**Background**
Heat treatment shops gas-nitride small steel parts in chamber furnaces. They need a stacked heat treatment fixture: three open trays, one above another, that carry the parts through the furnace as one load. A charging car or forks lift it from underneath. Between runs it is cold and is unstacked by hand to be emptied.

**Goals**
- Carry 50 kg of parts, evenly spread, on each of the three levels. No tray may sag more than 2 mm.
- Take parts up to 130 mm tall on every level. Keep in parts as small as 20 mm across.
- Let gas through: at least 40% of each level open straight through.
- Let the user change the spacing between levels by hand, without tools, in steps of 90 mm or less.
- Let the user replace any worn or bent piece by hand.
- Withstand 250 N of sideways pull at its highest point, since people will steady themselves on it.

**Constraints**
- Furnace: the fixture stands on a flat 900 x 600 mm grate, which its foot must not overhang. The free chamber is 1,000 x 700 mm and 650 mm high.
- Duty: repeated cycles between room temperature and 480 to 580 °C in ammonia-based nitriding gas. Levels heat at different rates. No oil or grease, which would stain the parts.
- Mass: under 130 kg empty, with no single piece over 40 kg.
- Volume: 200 a year, in lots to order.
- Cost: a mid-priced product. Buyers compare it with others, but pay for long life.
- Maker: a foundry for heat-resistant steel. Its machining of these alloys goes no further than facing and grinding flat surfaces, and it has little welding labour.

---

**Growth decides the layout**

The parts are light. Heat is the harder load. A 25Cr-20Ni steel grows about 17.5 millionths per degree, or 1% by 580 °C, and the three levels don't heat together. A tray corner 492 mm from the centre moves 1.72 mm for a 200 degree difference between two levels.

My first idea is a rigid frame, with trays welded to corner posts. With levels 180 mm apart and a post 32 mm across, that 1.72 mm forces an elastic stress of 6 x 170,000 x 1.72 x 16 / 180² = 870 MPa. It would yield on every cycle and crack at the welds. My second idea is trays with cast-on legs. They could slide on each other, but the spacing would be fixed, and the brief wants it changed by hand.

So nothing is fastened between levels. Five posts stand in a base tray. Loose sleeves slide over the posts, and each upper tray rests on the sleeves through five eyes. The sleeves carry the weight in compression, and the posts only keep things in line. The narrowest part of each eye is 40 mm round a 32 mm post. That 4 mm each way absorbs about 460 degrees of difference at a corner.

Two sleeves of 75 mm fill each gap, so the step is 75 mm. One 150 mm sleeve would halve the count but miss the 90 mm step. With an eye 30 mm high, the grids repeat every 180 mm.

**Two grids that must not sag**

I rate each level at 60 kg to leave a margin for uneven loading. With the grid and its liner that makes 85 kg, or 832 N.

Each upper tray is a honeycomb, 26 mm deep with 5 mm walls. Only three walls meet at a junction, which keeps the heavy spots in the casting small, and the kinked walls can give a little as they heat. As a plain beam between the end eyes, with no help from the middle, the bending moment is 832 x 830 / 8 = 86,000 Nmm. At least eleven walls cross any section, each with a modulus of 5 x 26² / 6 = 563 mm³. That gives 14 MPa and about 0.4 mm of sag when cold. But a honeycomb's slanting walls twist as well as bend, and thin walls twist easily, so I expect the true sag to be several times that, too near the 2 mm.

Four posts are therefore not enough, and at 580 °C slow creep would add to the sag. A fifth post in the middle halves the span and, on the same plain beam, cuts the bending to about a quarter. It costs a hole in the middle of every level. The centre eye then takes some 70% of the load by my estimate, so the walls within 120 mm of it are 8 mm thick.

A honeycomb fine enough to hold 20 mm parts, with openings of 19 mm, would be 37% solid instead of 18%, and a 21 kg grid would grow past 40 kg. A separate liner does that job better: woven mesh of 2.5 mm wire at 16 mm pitch, with 13.5 mm openings and its four sides folded up to about 45 mm. A ring just as tall walls off the centre hole. It also takes the wear and is cheap to replace.

**Posts that stay in, yet come out**

A grid that is lifted crookedly can bind and pull a post with it, so a post needs a catch. Threads would seize in the furnace, and a weld could not be undone by hand. I use a bayonet. The post drops into a 33 mm socket, stands on a 24 mm wide step and turns 45 degrees, so that two of its toes lie under two catches with 2 mm of lift. The socket drains on both sides of the step, which also keeps the post's foot 5 mm off the grate.

The post is cross-shaped, 32 mm over 9 mm ribs. A round bar of 32 mm would be stronger but would add more than 1 kg per post, and it has no flutes for the catches to pass through. I size it for a hand's full pull of 300 N at the tip. The lever to the socket's mouth is 451 mm and the section modulus about 1,620 mm³, which gives about 84 MPa cold. That is under half of the yield I count on, about 220 MPa.

**Metal and making**

Plain steel would take up nitrogen along with the charge and turn brittle. Everything is therefore 25Cr-20Ni: 310 for sheet, tube and wire, and its cast relative GX40CrNiSi25-20 (1.4848) for the castings.

Welding the grids from strip would mean hundreds of joints on each of 400 grids a year, all of them places for cracks to start. I cast them. Sand would push me to thicker walls and more draft, and so to more mass. Investment casting suits these walls with 1 degree of draft each way from a parting at half depth.

- **Trays:** The base's ribs are 8 mm and its rim 10 mm, so that the rim feeds the ribs' junctions. Ribs meet in open rings instead of solid crossings, and a notch in each side lets the rim grow. Only the sleeve seats are faced. They stand 4 mm proud on the base and 2 mm on the grids, so the cutter touches nothing else.
- **Sleeves:** There are 20 in each fixture. Their ends are ground, because five stacks must match in height for all five eyes to seat. Their windows are formed by slides in the wax die.
- **Posts:** These are cast in a two-part wax die, and only the foot is ground.
- **Liners:** These are bought ready welded. The mesh is woven, then cut and folded. A 45 mm length of tube lines the centre hole, and four sheet strips close the corners. These light TIG welds, and the fused ends of the mesh's wires, are the only ones in the fixture.

**Putting it together**

1. Set the base on a flat stand with gaps for the forks, drop in each post and turn it 45 degrees.
2. Lower the first finished liner over the centre post.
3. Slide two sleeves onto each post, lower a grid and check that all five eyes seat. The posts taper to 24 mm at the tip to lead them on.
4. Lay in the next liner, and repeat for the top level.

**Check against the brief**

- **Load and sag:** 60 kg a level against 50. With the centre post I expect well under 1 mm of sag cold; that, and creep over many hot cycles, is to be tested.
- **Carrying on forks:** to be tested. I estimate about 28 MPa in the base. Its underside is flat, without feet or fork pockets, so whatever it stands on must leave the forks a way in. Whether the furnace's flat grate does is still to be asked of the buyer; if not, the base needs feet or fork pockets.
- **Part height:** met. The tighter gap, between the two grids, leaves 148 mm above the mesh for parts of 130 mm.
- **Smallest part:** met. An opening of the mesh is 13.5 x 1.41 = 19 mm across its diagonal. At 18 mm pitch it would be 22 mm, and a disc under 2 mm thick could slip through edgewise. The mesh must therefore be ordered with no opening over 14.1 mm. If the liner is pushed to one side, the gap at the centre hole opens to as much as 23 mm, so the ring there is as tall as the liner's sides and keeps parts out of it.
- **Gas:** met. Mesh at 71% open over honeycomb at 80% gives 57%, and about 50% over the thick walls at the centre, where 40% is asked. The base's metal covers about a quarter of its outline, so the bottom level has about 0.75 x 71 = 53%.
- **Spacing:** met, in 75 mm steps where 90 mm is allowed. The posts have room for one extra sleeve each.
- **Replacing pieces by hand:** met. Liners, with their welded ring and strips, are replaced whole.
- **Side pull:** 84 MPa at 300 N by hand calculation; to be tested. Once unstacked, the bare base with its posts weighs 46 kg and tips at about 46 x 9.81 x 295 / 495 = 269 N. With posts up to 560 mm and base ribs of 7 mm it would tip at about 44 x 9.81 x 295 / 560 = 227 N, which misses the target. The posts therefore end at 495 mm, which with the extra sleeve in still leaves 18 mm above the top grid to keep its liner from sliding off.
- **Grate:** met as drawn. The base is 890 x 590 mm, because at exactly the grate's size a casting that comes out large would overhang. The foundry's tolerance must stay within those 10 mm, less 3 mm if the base runs 200 degrees hotter than the grate; to be measured on the first ones.
- **Chamber:** met. With all play used up, posts leaning and everything hot, the upper levels reach about 930 x 640 mm in a chamber of 1,000 x 700 mm. The posts end at 495 mm cold, but 130 mm parts on the top level reach 538 mm, or 613 mm with the extra sleeve in, under a roof at 650 mm.
- **Mass:** met. 36.2 + 2 x 21.3 + 5 x 1.9 + 20 x 0.6 + 3 x 3.9 = 112 kg, under the 130 kg limit. The heaviest piece is the base, at 36.2 kg of the 40 kg allowed.
- **Nitriding gas, no lubricant:** nothing needs oil. The alloy's life in ammonia is to be tested.
- **Volume and maker:** 200 a year suits wax dies, and machining of the castings stays at facing and grinding. Welding labour would be the sore point: each liner has 20 wire ends to weld at its ring, besides its four strips. The liners are therefore bought ready welded, at a higher price.
- **Cost:** not costed, so a middling price isn't shown yet. Some 100 kg of investment castings and the bought liners must be priced, and compared with rival fixtures, before release.

Two weak spots remain. Some ring bosses in the base and some junctions in the grid may hold shrinkage cavities, so the first castings must be examined there. The rating also stops at 580 °C: at hardening heat the alloy would still resist scaling, but creep would call for a smaller charge.

design.py (build123d, millimetres) builds the pieces and their assembly, and ends with product, the parts list, where each made piece names the folder of its shop programs. Its other words: bodies: what moves as one, the first standing still; joins: how the copies of a body hold; joints: a tree, each at 0 in the pose drawn; order: each copy with the way it comes from, and how far; show: about six seconds of the product at work; carries: the load of its use; yearly: how many are made in a year; spec: the ratings, loads, sizes and flows of such a product.

FILE: design.py
"""Three-tier heat treatment fixture: cast trays stacked on five posts, each with a woven wire liner. It carries 180 kg through gas nitriding at 480 to 580 C."""

from math import copysign, cos, dist, hypot, radians, sin

from build123d import *


STEEL = "stainless steel 310"
CAST_GRADE = "GX40CrNiSi25-20 (1.4848)"  # the castings are poured in this grade and worked like 310
CELL_R, EDGE_R, ROOT_R, LEAD_IN = 4, 1.5, 0.5, 1  # corners of openings, cast edges, small inside corners, chamfers
DRAFT = 1  # the trays' walls thin both ways from a parting at half their depth

# Base tray
BASE_L, BASE_W, BASE_H = 890, 590, 40  # 5 mm inside the 900 x 600 hearth all round, for castings that come out large
RIM, RIB = 10, 8  # the rim is the thicker, so that it feeds the tees where the ribs meet it
TEE_R = 3  # small fillets keep the ribs' junctions light
POST_X, POST_Y = 415, 265
SOCKET_D, SOCKET_H = 56, 44
SOCKET_BORE, STEP_W, STEP_H = 33, 24, 5  # a post stands loose in its as-cast socket, on a step with a drain on each side
CATCH_W, CATCH_H, CATCH_GAP, CATCH_PLAY = 8, 6, 26, 2  # two bayonet catches keep it from being drawn out
CORNER_CUT, LUG_H, LUG_R, LUG_SET_BACK = 76, 22, 26, 1
NOTCH_W, NOTCH_DEPTH, NOTCH_R = 24, 36, 14
RING_D, RING_PITCH_X, RING_PITCH_Y = 46, 115.5, 106.5
RINGS = [(i * RING_PITCH_X, j * RING_PITCH_Y) for i in range(-3, 4) for j in range(-2, 3) if (abs(i), abs(j)) not in ((0, 0), (3, 2))]
LOOP_R = 40  # corners of the inner rib

# Post
POST_D, POST_L, POST_RIB, FLUTE_R = 32, 490, 9, 4
TIP_D, TIP_L = 24, 16
PAD_L, PAD_W, PAD_FACE, PAD_BELOW_TIP = 45, 13, 12, 20
TOE_H, NECK_D, NECK_H, NECK_RUN = 7, 24, 8, 8  # the ribs are notched for the catches

# Spacer sleeve
SLEEVE_D, SLEEVE_BORE, SLEEVE_H = 58, 34, 75
PANEL_W, PANEL_H, PANEL_DEPTH, PANEL_R = 32, 60, 3, 6
WINDOW_W, WINDOW_H, WINDOW_R = 23, 46, 3  # the width at the collars' diameter
THROAT_W, THROAT_AT = 12, 14  # the windows narrow inward, so that a post's tip can't hook in them

# Honeycomb grid
GRID_H, GRID_WALL = 26, 5
HUB_WALL, HUB_R = 8, 120  # thicker walls round the centre eye, which takes most of the load
EYE_D, EYE_BORE, EYE_H = 60, 48, 30
LIP_BORE, LIP_H = 40, 5  # a lip at each eye's foot seats on the sleeve and centres on the post
COLUMN_PITCH, COLUMNS = 45.95, 18
ROW_PITCH, ROWS = 25.9, 10  # to each side of the middle row
WEB_T, WEB_BOSS_D, WEB_BOSS_H = 5, 18, 5

# Liner
WIRE_D, PITCH = 2.5, 16
WAVE, CRIMP = PITCH / 3, 1.66  # intercrimp: three crimps to a pitch, deep enough to seat the crossing wire
MESH_H = CRIMP + WIRE_D / 2 * hypot(1, 2 * CRIMP / WAVE)  # from the middle of the weave to its crests
TAIL = 4  # a wire's end past its last crossing
LAST_CROSS, LAST_LONG = 22, 13  # wires from the middle to the corner strips
CUT_OUT, CUT_OUT_R = 71, 37
FLOOR_X, FLOOR_Y = LAST_CROSS * PITCH + CUT_OUT, LAST_LONG * PITCH + CUT_OUT
FLARE, TOP_WIRE = 15, 41  # lean of the walls, and their height from the fold to the last wire
HOLE_D, HOLE_RING_T, HOLE_RING_H = 85, 2, 45  # as tall as the walls, to keep small parts out of the hole
STRIP_T, STRIP_H = 2, 39
TAB_L, TAB_R, TAB_CORNER = 40, 2, 2

# Stack
POSTS = [(-POST_X, -POST_Y), (POST_X, -POST_Y), (POST_X, POST_Y), (-POST_X, POST_Y), (0, 0)]
HEIGHT = STEP_H + POST_L
CATCH_Z = STEP_H + TOE_H + CATCH_PLAY
TIER = 2 * SLEEVE_H + EYE_H
EYES = [SOCKET_H + gap * TIER + 2 * SLEEVE_H for gap in (0, 1)]
DECKS = [BASE_H, *(eye + (EYE_H + GRID_H) / 2 for eye in EYES)]
UP = (Align.CENTER, Align.CENTER, Align.MIN)


def rounded(cell, r):
    """An opening with its corners rounded for casting."""
    return Face(cell.outer_wire().offset_2d(-r).offset_2d(r))


def cores(cells, bottom, top):
    """The rooms of a tray's openings, which narrow from both faces to the parting."""
    lower = [Solid.extrude_taper(Pos(Z=bottom) * cell, (0, 0, (top - bottom) / 2), DRAFT) for cell in cells]
    return [core + core.mirror(Plane.XY.offset((top + bottom) / 2)) for core in lower]


def make_base_tray():
    loop_x, loop_y = 3 * RING_PITCH_X, 2 * RING_PITCH_Y
    with BuildSketch() as outline:
        Rectangle(BASE_L, BASE_W)
        chamfer(outline.vertices(), CORNER_CUT)
        with GridLocations(0, BASE_W, 1, 2):  # a notch in each side lets the rim grow
            SlotOverall(2 * NOTCH_DEPTH, NOTCH_W, rotation=90, mode=Mode.SUBTRACT)
        with GridLocations(BASE_L, 0, 2, 1):
            SlotOverall(2 * NOTCH_DEPTH, NOTCH_W, mode=Mode.SUBTRACT)
        fillet([v for v in outline.vertices() if abs(v.X) == BASE_L / 2 or abs(v.Y) == BASE_W / 2], NOTCH_R)
    with BuildSketch() as ribs:  # ribs meet in rings
        RectangleRounded(2 * loop_x + RIB, 2 * loop_y + RIB, LOOP_R + RIB / 2)
        RectangleRounded(2 * loop_x - RIB, 2 * loop_y - RIB, LOOP_R - RIB / 2, mode=Mode.SUBTRACT)
        with GridLocations(RING_PITCH_X, 0, 5, 1):
            Rectangle(RIB, BASE_W)
        with GridLocations(0, RING_PITCH_Y, 1, 3):
            Rectangle(BASE_L, RIB)
        with GridLocations(2 * (loop_x - LOOP_R), loop_y + BASE_W / 2, 2, 2):
            Rectangle(RIB, BASE_W / 2 - loop_y)
        with GridLocations(loop_x + BASE_L / 2, 2 * (loop_y - LOOP_R), 2, 2):
            Rectangle(BASE_L / 2 - loop_x, RIB)
        for x, y in POSTS[:4]:
            heel = Vector(copysign(loop_x - LOOP_R, x), copysign(loop_y - LOOP_R, y))
            SlotArc(Edge.make_line(heel + (Vector(x, y) - heel).normalized() * LOOP_R, (x, y)), RIB)
        with Locations(RINGS):
            Circle(RING_D / 2)
        with Locations(POSTS):
            Circle(SOCKET_D / 2 + ROOT_R)
    cells = offset(outline.sketch, -RIM) - ribs.sketch
    with BuildPart() as tray:
        with BuildSketch():  # low lugs square off the corners
            RectangleRounded(BASE_L - 2 * LUG_SET_BACK, BASE_W - 2 * LUG_SET_BACK, LUG_R)
            with GridLocations(BASE_L, BASE_W, 2, 2):
                Rectangle(2 * CORNER_CUT, 2 * CORNER_CUT, mode=Mode.INTERSECT)
        extrude(amount=LUG_H)
        fillet(tray.edges().group_by(Axis.Z)[-1], EDGE_R)
        extrude(outline.sketch, amount=BASE_H)
        fillet(tray.edges().group_by(Axis.Z)[-1], EDGE_R)
        with Locations(POSTS):
            Cylinder(SOCKET_D / 2, SOCKET_H, align=UP)
        fillet(tray.edges().group_by(Axis.Z)[-1], EDGE_R)
        with Locations(POSTS):
            Cylinder(SOCKET_BORE / 2, SOCKET_H, align=UP, mode=Mode.SUBTRACT)
            Box(STEP_W, SOCKET_BORE + RIB, STEP_H, align=UP)
            with Locations((0, 0, CATCH_Z)), PolarLocations(CATCH_GAP / 2, 2):
                Box(RIB, CATCH_W, CATCH_H, align=(Align.MIN, Align.CENTER, Align.MIN))
        with BuildSketch(mode=Mode.PRIVATE) as openings:
            add([rounded(cell, TEE_R) for cell in cells.faces()])
            with Locations(RINGS):
                Circle(RING_D / 2 - RIB)
        add(cores(openings.faces(), 0, BASE_H), mode=Mode.SUBTRACT)
    return tray.part


def make_post():
    r, neck_r, neck_top = POST_D / 2, NECK_D / 2, TOE_H + NECK_H
    foot = [(0, 0), (r - LEAD_IN, 0), (r, LEAD_IN), (r, TOE_H), (neck_r, TOE_H), (neck_r, neck_top), (r, neck_top + NECK_RUN)]
    with BuildPart() as post:
        with BuildSketch() as section:
            Rectangle(2 * POST_D, POST_RIB)
            Rectangle(POST_RIB, 2 * POST_D)
            fillet(section.vertices().sort_by_distance((0, 0, 0))[:4], FLUTE_R)
        extrude(amount=POST_L)
        with BuildSketch(Plane.XY.offset(POST_L - PAD_BELOW_TIP)):  # marking pad in one flute
            Rectangle(PAD_FACE, PAD_W, rotation=-45, align=(Align.MIN, Align.CENTER))
        extrude(amount=-PAD_L)
        with BuildSketch(Plane.XZ) as profile:  # the ribs end on a round, with a taper that leads eyes and sleeves on
            Polygon(*foot, (r, POST_L - TIP_L), (TIP_D / 2, POST_L), (0, POST_L), align=None)
            tip = profile.vertices().group_by(Axis.Y)[-1].sort_by(Axis.X)[-1]
            neck = [v for v in profile.vertices() if v.X == neck_r and v.Y <= neck_top]
            fillet([tip, *neck], EDGE_R)
        revolve(axis=Axis.Z, mode=Mode.INTERSECT)
    return post.part


def sleeve_sides():
    return [Plane.XZ.rotated((0, 0, turn)).shift_origin((0, 0, SLEEVE_H / 2)) for turn in range(0, 360, 90)]


def make_spacer_sleeve():
    floor_r = SLEEVE_D / 2 - PANEL_DEPTH
    with BuildPart() as window:
        with BuildSketch(Plane.XY.offset(SLEEVE_H / 2)):
            Polygon((THROAT_AT, -THROAT_W / 2), (SLEEVE_D / 2, -WINDOW_W / 2), (SLEEVE_D / 2, WINDOW_W / 2), (THROAT_AT, THROAT_W / 2), align=None)
        extrude(amount=WINDOW_H / 2, both=True)
        fillet(window.edges().group_by(Axis.X)[1], WINDOW_R)
    with BuildPart() as sleeve:
        Cylinder(SLEEVE_D / 2, SLEEVE_H, align=UP)
        fillet(sleeve.edges().filter_by(GeomType.CIRCLE), EDGE_R)
        with BuildSketch(*sleeve_sides()):  # sunk panels leave a collar at each end
            RectangleRounded(PANEL_W, PANEL_H, PANEL_R)
        extrude(amount=SLEEVE_D, mode=Mode.SUBTRACT)
        Cylinder(floor_r, SLEEVE_H, align=UP)
        on_floor = sleeve.edges().filter_by(lambda edge: abs(hypot((edge @ 0.5).X, (edge @ 0.5).Y) - floor_r) < 0.01)
        fillet(on_floor.filter_by(lambda edge: edge.length < SLEEVE_H), 2 * ROOT_R)
        outside = sleeve.faces().filter_by(GeomType.CYLINDER).sort_by(SortBy.AREA)[-1]
        fillet(outside.edges().filter_by(lambda edge: edge.length < SLEEVE_H and abs((edge @ 0.5).Z - SLEEVE_H / 2) < PANEL_H / 2 + 0.01), 2 * ROOT_R)
        with PolarLocations(0, 4):
            add(window, mode=Mode.SUBTRACT)
        Cylinder(SLEEVE_BORE / 2, SLEEVE_H, align=UP, mode=Mode.SUBTRACT)
        chamfer([face.inner_wires()[0].edge() for face in sleeve.faces().filter_by(Plane.XY) if face.inner_wires()], LEAD_IN)
    return sleeve.part


def make_grid():
    side, h, half_wall = COLUMN_PITCH / 1.5, ROW_PITCH, GRID_WALL / 2
    columns = [(i - (COLUMNS - 1) / 2) * COLUMN_PITCH for i in range(COLUMNS)]
    trough, crest = ROWS * h, (ROWS + 1) * h
    hexagon = [(side, 0), (side / 2, h), (-side / 2, h), (-side, 0), (-side / 2, -h), (side / 2, -h)]
    wave = [(x + u, trough + v) for x in columns[1:-1:2] for u, v in hexagon[3::-1]]
    left = [(columns[0] - side / 2 * (1 + j % 2), j * h) for j in range(ROWS)]
    right = [(columns[-1] + side / 2 * (2 - j % 2), j * h) for j in range(ROWS)]
    edge = [*left, (-POST_X, crest), *wave[2:], (POST_X, trough), *right[::-1]]  # half of the outer wall's middle line
    outer = Wire.make_polygon(edge[::-1] + [(x, -y) for x, y in edge[1:-1]])
    outline = (Face(outer.offset_2d(half_wall)) + [Pos(post) * Circle(EYE_D / 2 - ROOT_R) for post in POSTS]).face().outer_wire()
    cells = []
    for i, x in enumerate(columns):
        for j in range(1 - ROWS - i % 2, ROWS + 1, 2):
            corners = hexagon
            if abs(j) == ROWS and i == 1:  # the end crest runs on into the left eye
                corners = [*hexagon[:2], (-POST_X - x, h), (-POST_X - x, 0), *hexagon[3:]]
            if abs(j) == ROWS and i == COLUMNS - 1:  # half a cell ties in the right eye
                corners = [hexagon[0], *hexagon[3:]]
            wall = HUB_WALL if hypot(x, j * h) < HUB_R else GRID_WALL
            cell = Face(Wire.make_polygon([(x + u, copysign(1, j) * (abs(j) * h + v)) for u, v in corners[::-1 if j < 0 else 1]]).offset_2d(-wall / 2))
            for post in POSTS:
                if dist(post, (x, j * h)) < EYE_D + side:
                    cell = (cell - Pos(post) * Circle(EYE_D / 2 + ROOT_R)).faces().sort_by(SortBy.AREA)[-1]
            cells.append(rounded(cell, CELL_R))
    with BuildPart() as eye:  # it stands proud of the walls, so that only its ends are faced
        with BuildSketch(Plane.XZ) as profile:
            with Locations((0, -EYE_H / 2)):
                slope = (EYE_BORE - LIP_BORE) / 2
                Polygon((LIP_BORE / 2, 0), (EYE_D / 2, 0), (EYE_D / 2, EYE_H), (EYE_BORE / 2, EYE_H), (EYE_BORE / 2, LIP_H + slope), (LIP_BORE / 2, LIP_H), align=None)
            fillet([v for v in profile.vertices() if v.X != EYE_BORE / 2], EDGE_R)
        revolve(axis=Axis.Z)
    with BuildPart() as grid:
        with BuildSketch():
            add(Face(outline.offset_2d(CELL_R).offset_2d(-2 * CELL_R - GRID_WALL).offset_2d(CELL_R + GRID_WALL)))
        extrude(amount=GRID_H / 2, taper=DRAFT)
        fillet(grid.edges().group_by(Axis.Z)[-1], EDGE_R)
        mirror(about=Plane.XY)
        with BuildSketch():  # a web beside each right eye
            with Locations((columns[-3], 0)):
                Rectangle(POST_X - columns[-3], 2 * crest, align=(Align.MIN, Align.CENTER))
            Rectangle(BASE_L, 2 * trough, mode=Mode.SUBTRACT)
        extrude(amount=WEB_T / 2, both=True)
        bosses = columns[-3] + side, POST_X - EYE_D / 2 - WEB_BOSS_D / 4  # in the web's inner corners
        with Locations([(x, y, WEB_T / 2) for x in bosses for y in (-trough, trough)]):
            Cylinder(WEB_BOSS_D / 2, WEB_BOSS_H, align=UP)
        with Locations(POSTS):
            Cylinder((EYE_D + EYE_BORE) / 4, EYE_H, mode=Mode.SUBTRACT)
            add(eye)
        add(cores(cells, -GRID_H / 2, GRID_H / 2), mode=Mode.SUBTRACT)
    return grid.part


def crimped(reach, sign):
    """Corners (along, across) of half a wire, out to its last crossing and its tail; with sign 1 it passes over the middle crossing."""
    corners = [(k * WAVE, sign * CRIMP * (-1) ** k) for k in range(round(reach / WAVE) + 1)]
    return [*corners, (reach + TAIL, corners[-1][1] * (1 - 2 * TAIL / WAVE))]


def folded(along, across, floor):
    """Where a point of the flat mesh lies once the wall beyond the floor is folded up."""
    s, c, up = sin(radians(FLARE)), cos(radians(FLARE)), along - floor
    if up > 0:
        return floor + up * s - across * c, up * c + across * s
    return along, across if up < -WAVE / 2 else 0  # the crimp beside the fold is flattened


def woven_wire(half):
    with BuildPart() as wire:
        with BuildLine(Plane.XZ) as path:
            Polyline([(-x, z) for x, z in half[:0:-1]] + half)  # the crimps' rounds are left out
        with BuildSketch(Plane(path.line @ 0, z_dir=path.line % 0)):
            Circle(WIRE_D / 2)
        sweep(transition=Transition.RIGHT)
    return wire.part


def make_liner_mesh():
    """One blank of loom-woven mesh, with its corners and hole cut out and its four walls folded up."""
    wires = []
    for turn, sign, floor, side in ((0, 1, FLOOR_X, FLOOR_Y), (90, -1, FLOOR_Y, FLOOR_X)):
        full = [woven_wire([folded(*corner, floor) for corner in crimped(floor + TOP_WIRE, over)]) for over in (sign, -sign)]
        short = woven_wire(crimped(floor - CUT_OUT, sign))  # between two corner cut-outs
        rows = (side + TOP_WIRE) // PITCH
        for row in range(-rows, rows + 1):
            y, z = folded(abs(row) * PITCH, 0, side)
            place = Rot(Z=turn + 180 * (row < 0)) * Pos(0, y, z)
            wire = place * (full[row % 2] if y <= side - CUT_OUT else Rot(X=180 * row + (90 - FLARE) * (z > 0)) * short)
            wires += (wire - Cylinder(HOLE_D / 2, PITCH) if y < HOLE_D / 2 else wire).solids()
    return Compound(wires)


def make_hole_ring():
    """A closed slice of tube, against which all 20 cut wires of the centre hole end."""
    with BuildPart() as ring:
        with BuildSketch():
            Circle(HOLE_D / 2)
            Circle(HOLE_D / 2 - HOLE_RING_T, mode=Mode.SUBTRACT)
        extrude(amount=HOLE_RING_H)
    return ring.part


def make_corner_strip():
    """Stands on the mesh; its origin is the floor's corner, in the middle plane of the weave."""
    s, c = sin(radians(FLARE)), cos(radians(FLARE))
    wall = Plane((0, -CUT_OUT, 0), x_dir=(c, 0, -s), z_dir=(s, 0, c))
    diagonal = Plane((0, 0, 0), z_dir=(1, -1, 0))
    bend = MESH_H + STRIP_T + TAB_R  # where the tab's bend starts, inside the wall
    with BuildPart() as strip:
        with BuildSketch(Plane.XY.offset(MESH_H)):
            RectangleRounded(2 * CUT_OUT + STRIP_T, 2 * CUT_OUT + STRIP_T, CUT_OUT_R + STRIP_T / 2)
            RectangleRounded(2 * CUT_OUT - STRIP_T, 2 * CUT_OUT - STRIP_T, CUT_OUT_R - STRIP_T / 2, mode=Mode.SUBTRACT)
        extrude(amount=STRIP_H)
        split(bisect_by=diagonal)
        split(bisect_by=Plane(wall.origin, z_dir=-wall.x_dir).offset(bend))
        with BuildSketch(wall.offset((MESH_H - bend * s) / c)):  # a tab lies against the inside of each wall
            with Locations((-bend, -TAB_R - STRIP_T / 2)):
                Circle(TAB_R + STRIP_T)
                Circle(TAB_R, mode=Mode.SUBTRACT)
                Rectangle(bend, bend, align=Align.MIN, mode=Mode.INTERSECT)
                with Locations((TAB_R, 0)):
                    Rectangle(STRIP_T, TAB_L, align=(Align.MIN, Align.MAX))
        extrude(amount=STRIP_H / c)
        fillet(strip.edges().group_by(Axis.Y)[0].sort_by(SortBy.LENGTH)[:2], TAB_CORNER)
        mirror(about=diagonal)
    return strip.part


if __name__ == "__main__":
    post, sleeve, grid, mesh, ring, strip = make_post(), make_spacer_sleeve(), make_grid(), make_liner_mesh(), make_hole_ring(), make_corner_strip()
    seats = [SOCKET_H + gap * TIER + k * SLEEVE_H for gap in (0, 1) for k in (0, 1)]
    corners = [Pos(x * FLOOR_X, y * FLOOR_Y, MESH_H) * Rot(Z=90 * k) for k, (x, y) in enumerate([(1, 1), (-1, 1), (-1, -1), (1, -1)])]
    assembly = Compound(children=[
        make_base_tray(),  # Base tray-1
        *[Pos(*xy, STEP_H) * Rot(Z=turn) * post for xy, turn in zip(POSTS, (180, 270, 0, 0, 270))],  # Post
        *[Pos(x, y, z) * Rot(Z=45 * (k + 1)) * sleeve for k, z in enumerate(seats) for x, y in POSTS],  # Spacer sleeve
        *[Pos(Z=eye + EYE_H / 2) * grid for eye in EYES],  # Grid
        *[Pos(Z=deck + MESH_H) * mesh for deck in DECKS],  # Liner mesh
        *[Pos(Z=deck) * ring for deck in DECKS],  # Hole ring
        *[Pos(Z=deck) * corner * strip for deck in DECKS for corner in corners],  # Corner strip
    ])


def piece(name, finish):
    return {"folder": name.lower().replace(" ", "_"), "material": STEEL, "finish": finish}


def lowered(copies, **more):
    return {"put": copies, "from": [0, 0, 1], "travel": HEIGHT, **more}


def liner_steps(level):
    """The liner's maker welds ring and strips into the folded mesh, and the liner is lowered over the centre post."""
    mesh, *edging = liners[level]
    return [{"group": f"liner {level + 1}", "steps": [{"put": [mesh]}, lowered(edging)]}, lowered([f"@liner {level + 1}"])]


def lifted(body, seat, stroke, **more):
    """A grid or liner only lies in place, and is lifted off over the posts; its sideways play is left out"""
    return {"name": body, "type": "slide", "on": seat, "moves": body, "at": [0, 0, 0], "axis": [0, 0, 1], "range": [0, stroke], "loose": True, **more}


def slipped(sleeve, seat, post, stroke, **more):
    """A sleeve lifts off in the same way, and turns freely about its post."""
    return lifted(sleeve, seat, stroke, **more) | {"type": "turn-slide", "at": [*post, 0], "range": {"slide": [0, stroke], "turn": [-180, 180]}}


posts = [f"Post-{n}" for n in range(1, 6)]
sleeves = [[f"Spacer sleeve-{5 * layer + n}" for n in range(1, 6)] for layer in range(4)]
liners = [[f"Liner mesh-{level + 1}", f"Hole ring-{level + 1}", *(f"Corner strip-{4 * level + n}" for n in range(1, 5))] for level in range(3)]
bodies = {"base": ["Base tray-1", *posts], "middle grid": ["Grid-1"], "top grid": ["Grid-2"], "top liner": liners[2]}
joints = []
for gap, (tray, grid_above, liner) in enumerate([("base", "middle grid", "bottom liner"), ("middle grid", "top grid", "middle liner")]):
    stroke, lower, upper = HEIGHT - gap * TIER, sleeves[2 * gap], sleeves[2 * gap + 1]
    bodies |= {liner: liners[gap], **{name: [name] for name in lower + upper}}
    uncovered = {grid_above: stroke}
    joints.append(lifted(grid_above, tray, stroke))  # it lies on five sleeves, which stand on that tray
    joints.append(lifted(liner, tray, stroke, after=uncovered))
    for low, high, xy in zip(lower, upper, POSTS):
        joints += [slipped(low, tray, xy, stroke, after=uncovered), slipped(high, low, xy, stroke - SLEEVE_H, after=uncovered)]
joints.append(lifted("top liner", "top grid", HEIGHT - 2 * TIER))

product = {
    "name": "Three-tier heat treatment fixture",
    "yearly": 200,
    "pieces": {
        **{name: piece(name, "blasted stainless steel") for name in ("Base tray", "Post", "Spacer sleeve", "Grid")},
        **{name: {"bought": f"{name.lower()}, ready welded into the liner", "material": STEEL, "finish": "stainless steel"} for name in ("Corner strip", "Hole ring")},
        "Liner mesh": {"bought": f"intercrimp woven wire mesh, wire {WIRE_D}, pitch {PITCH}", "material": STEEL, "finish": "stainless steel"}},
    "bodies": bodies,
    "joins": [
        *[[post, "Base tray-1", "rests"] for post in posts],  # dropped in and turned under the catches, so that each can be changed by hand
        *[[edging, mesh, "weld"] for mesh, *edgings in liners for edging in edgings]],  # TIG, at every wire that meets ring or strip
    "joints": joints,
    "order": [
        {"put": ["Base tray-1"]}, *[lowered([post], turn={"at": [*xy, 0], "axis": [0, 0, 1], "angle": 45}) for post, xy in zip(posts, POSTS)], *liner_steps(0),
        lowered(sleeves[0]), lowered(sleeves[1]), lowered(["Grid-1"]), *liner_steps(1),
        lowered(sleeves[2]), lowered(sleeves[3]), lowered(["Grid-2"]), *liner_steps(2)],
    "show": [{"move": {joint: height}, "seconds": 1} for joint, height in (
        ("top liner", 120), ("top grid", 220), ("middle liner", 120), ("middle liner", 0), ("top grid", 0), ("top liner", 0))],
    "carries": [{"on": [tray], "newtons": 600} for tray in ("Base tray-1", "Grid-1", "Grid-2")],  # 180 kg of charge at up to 580 C, which lies on the liners of these trays
    "spec": {"size": [BASE_L, BASE_W, HEIGHT], "grams": 112200, "mates": [["Base tray-1", "hearth 900 x 600"]],
             "loads": [{"on": "Post-1", "newtons": 300, "way": [1, 0, 0], "at": [*POSTS[0], HEIGHT]}]},  # a hand's full pull at a post's tip
}
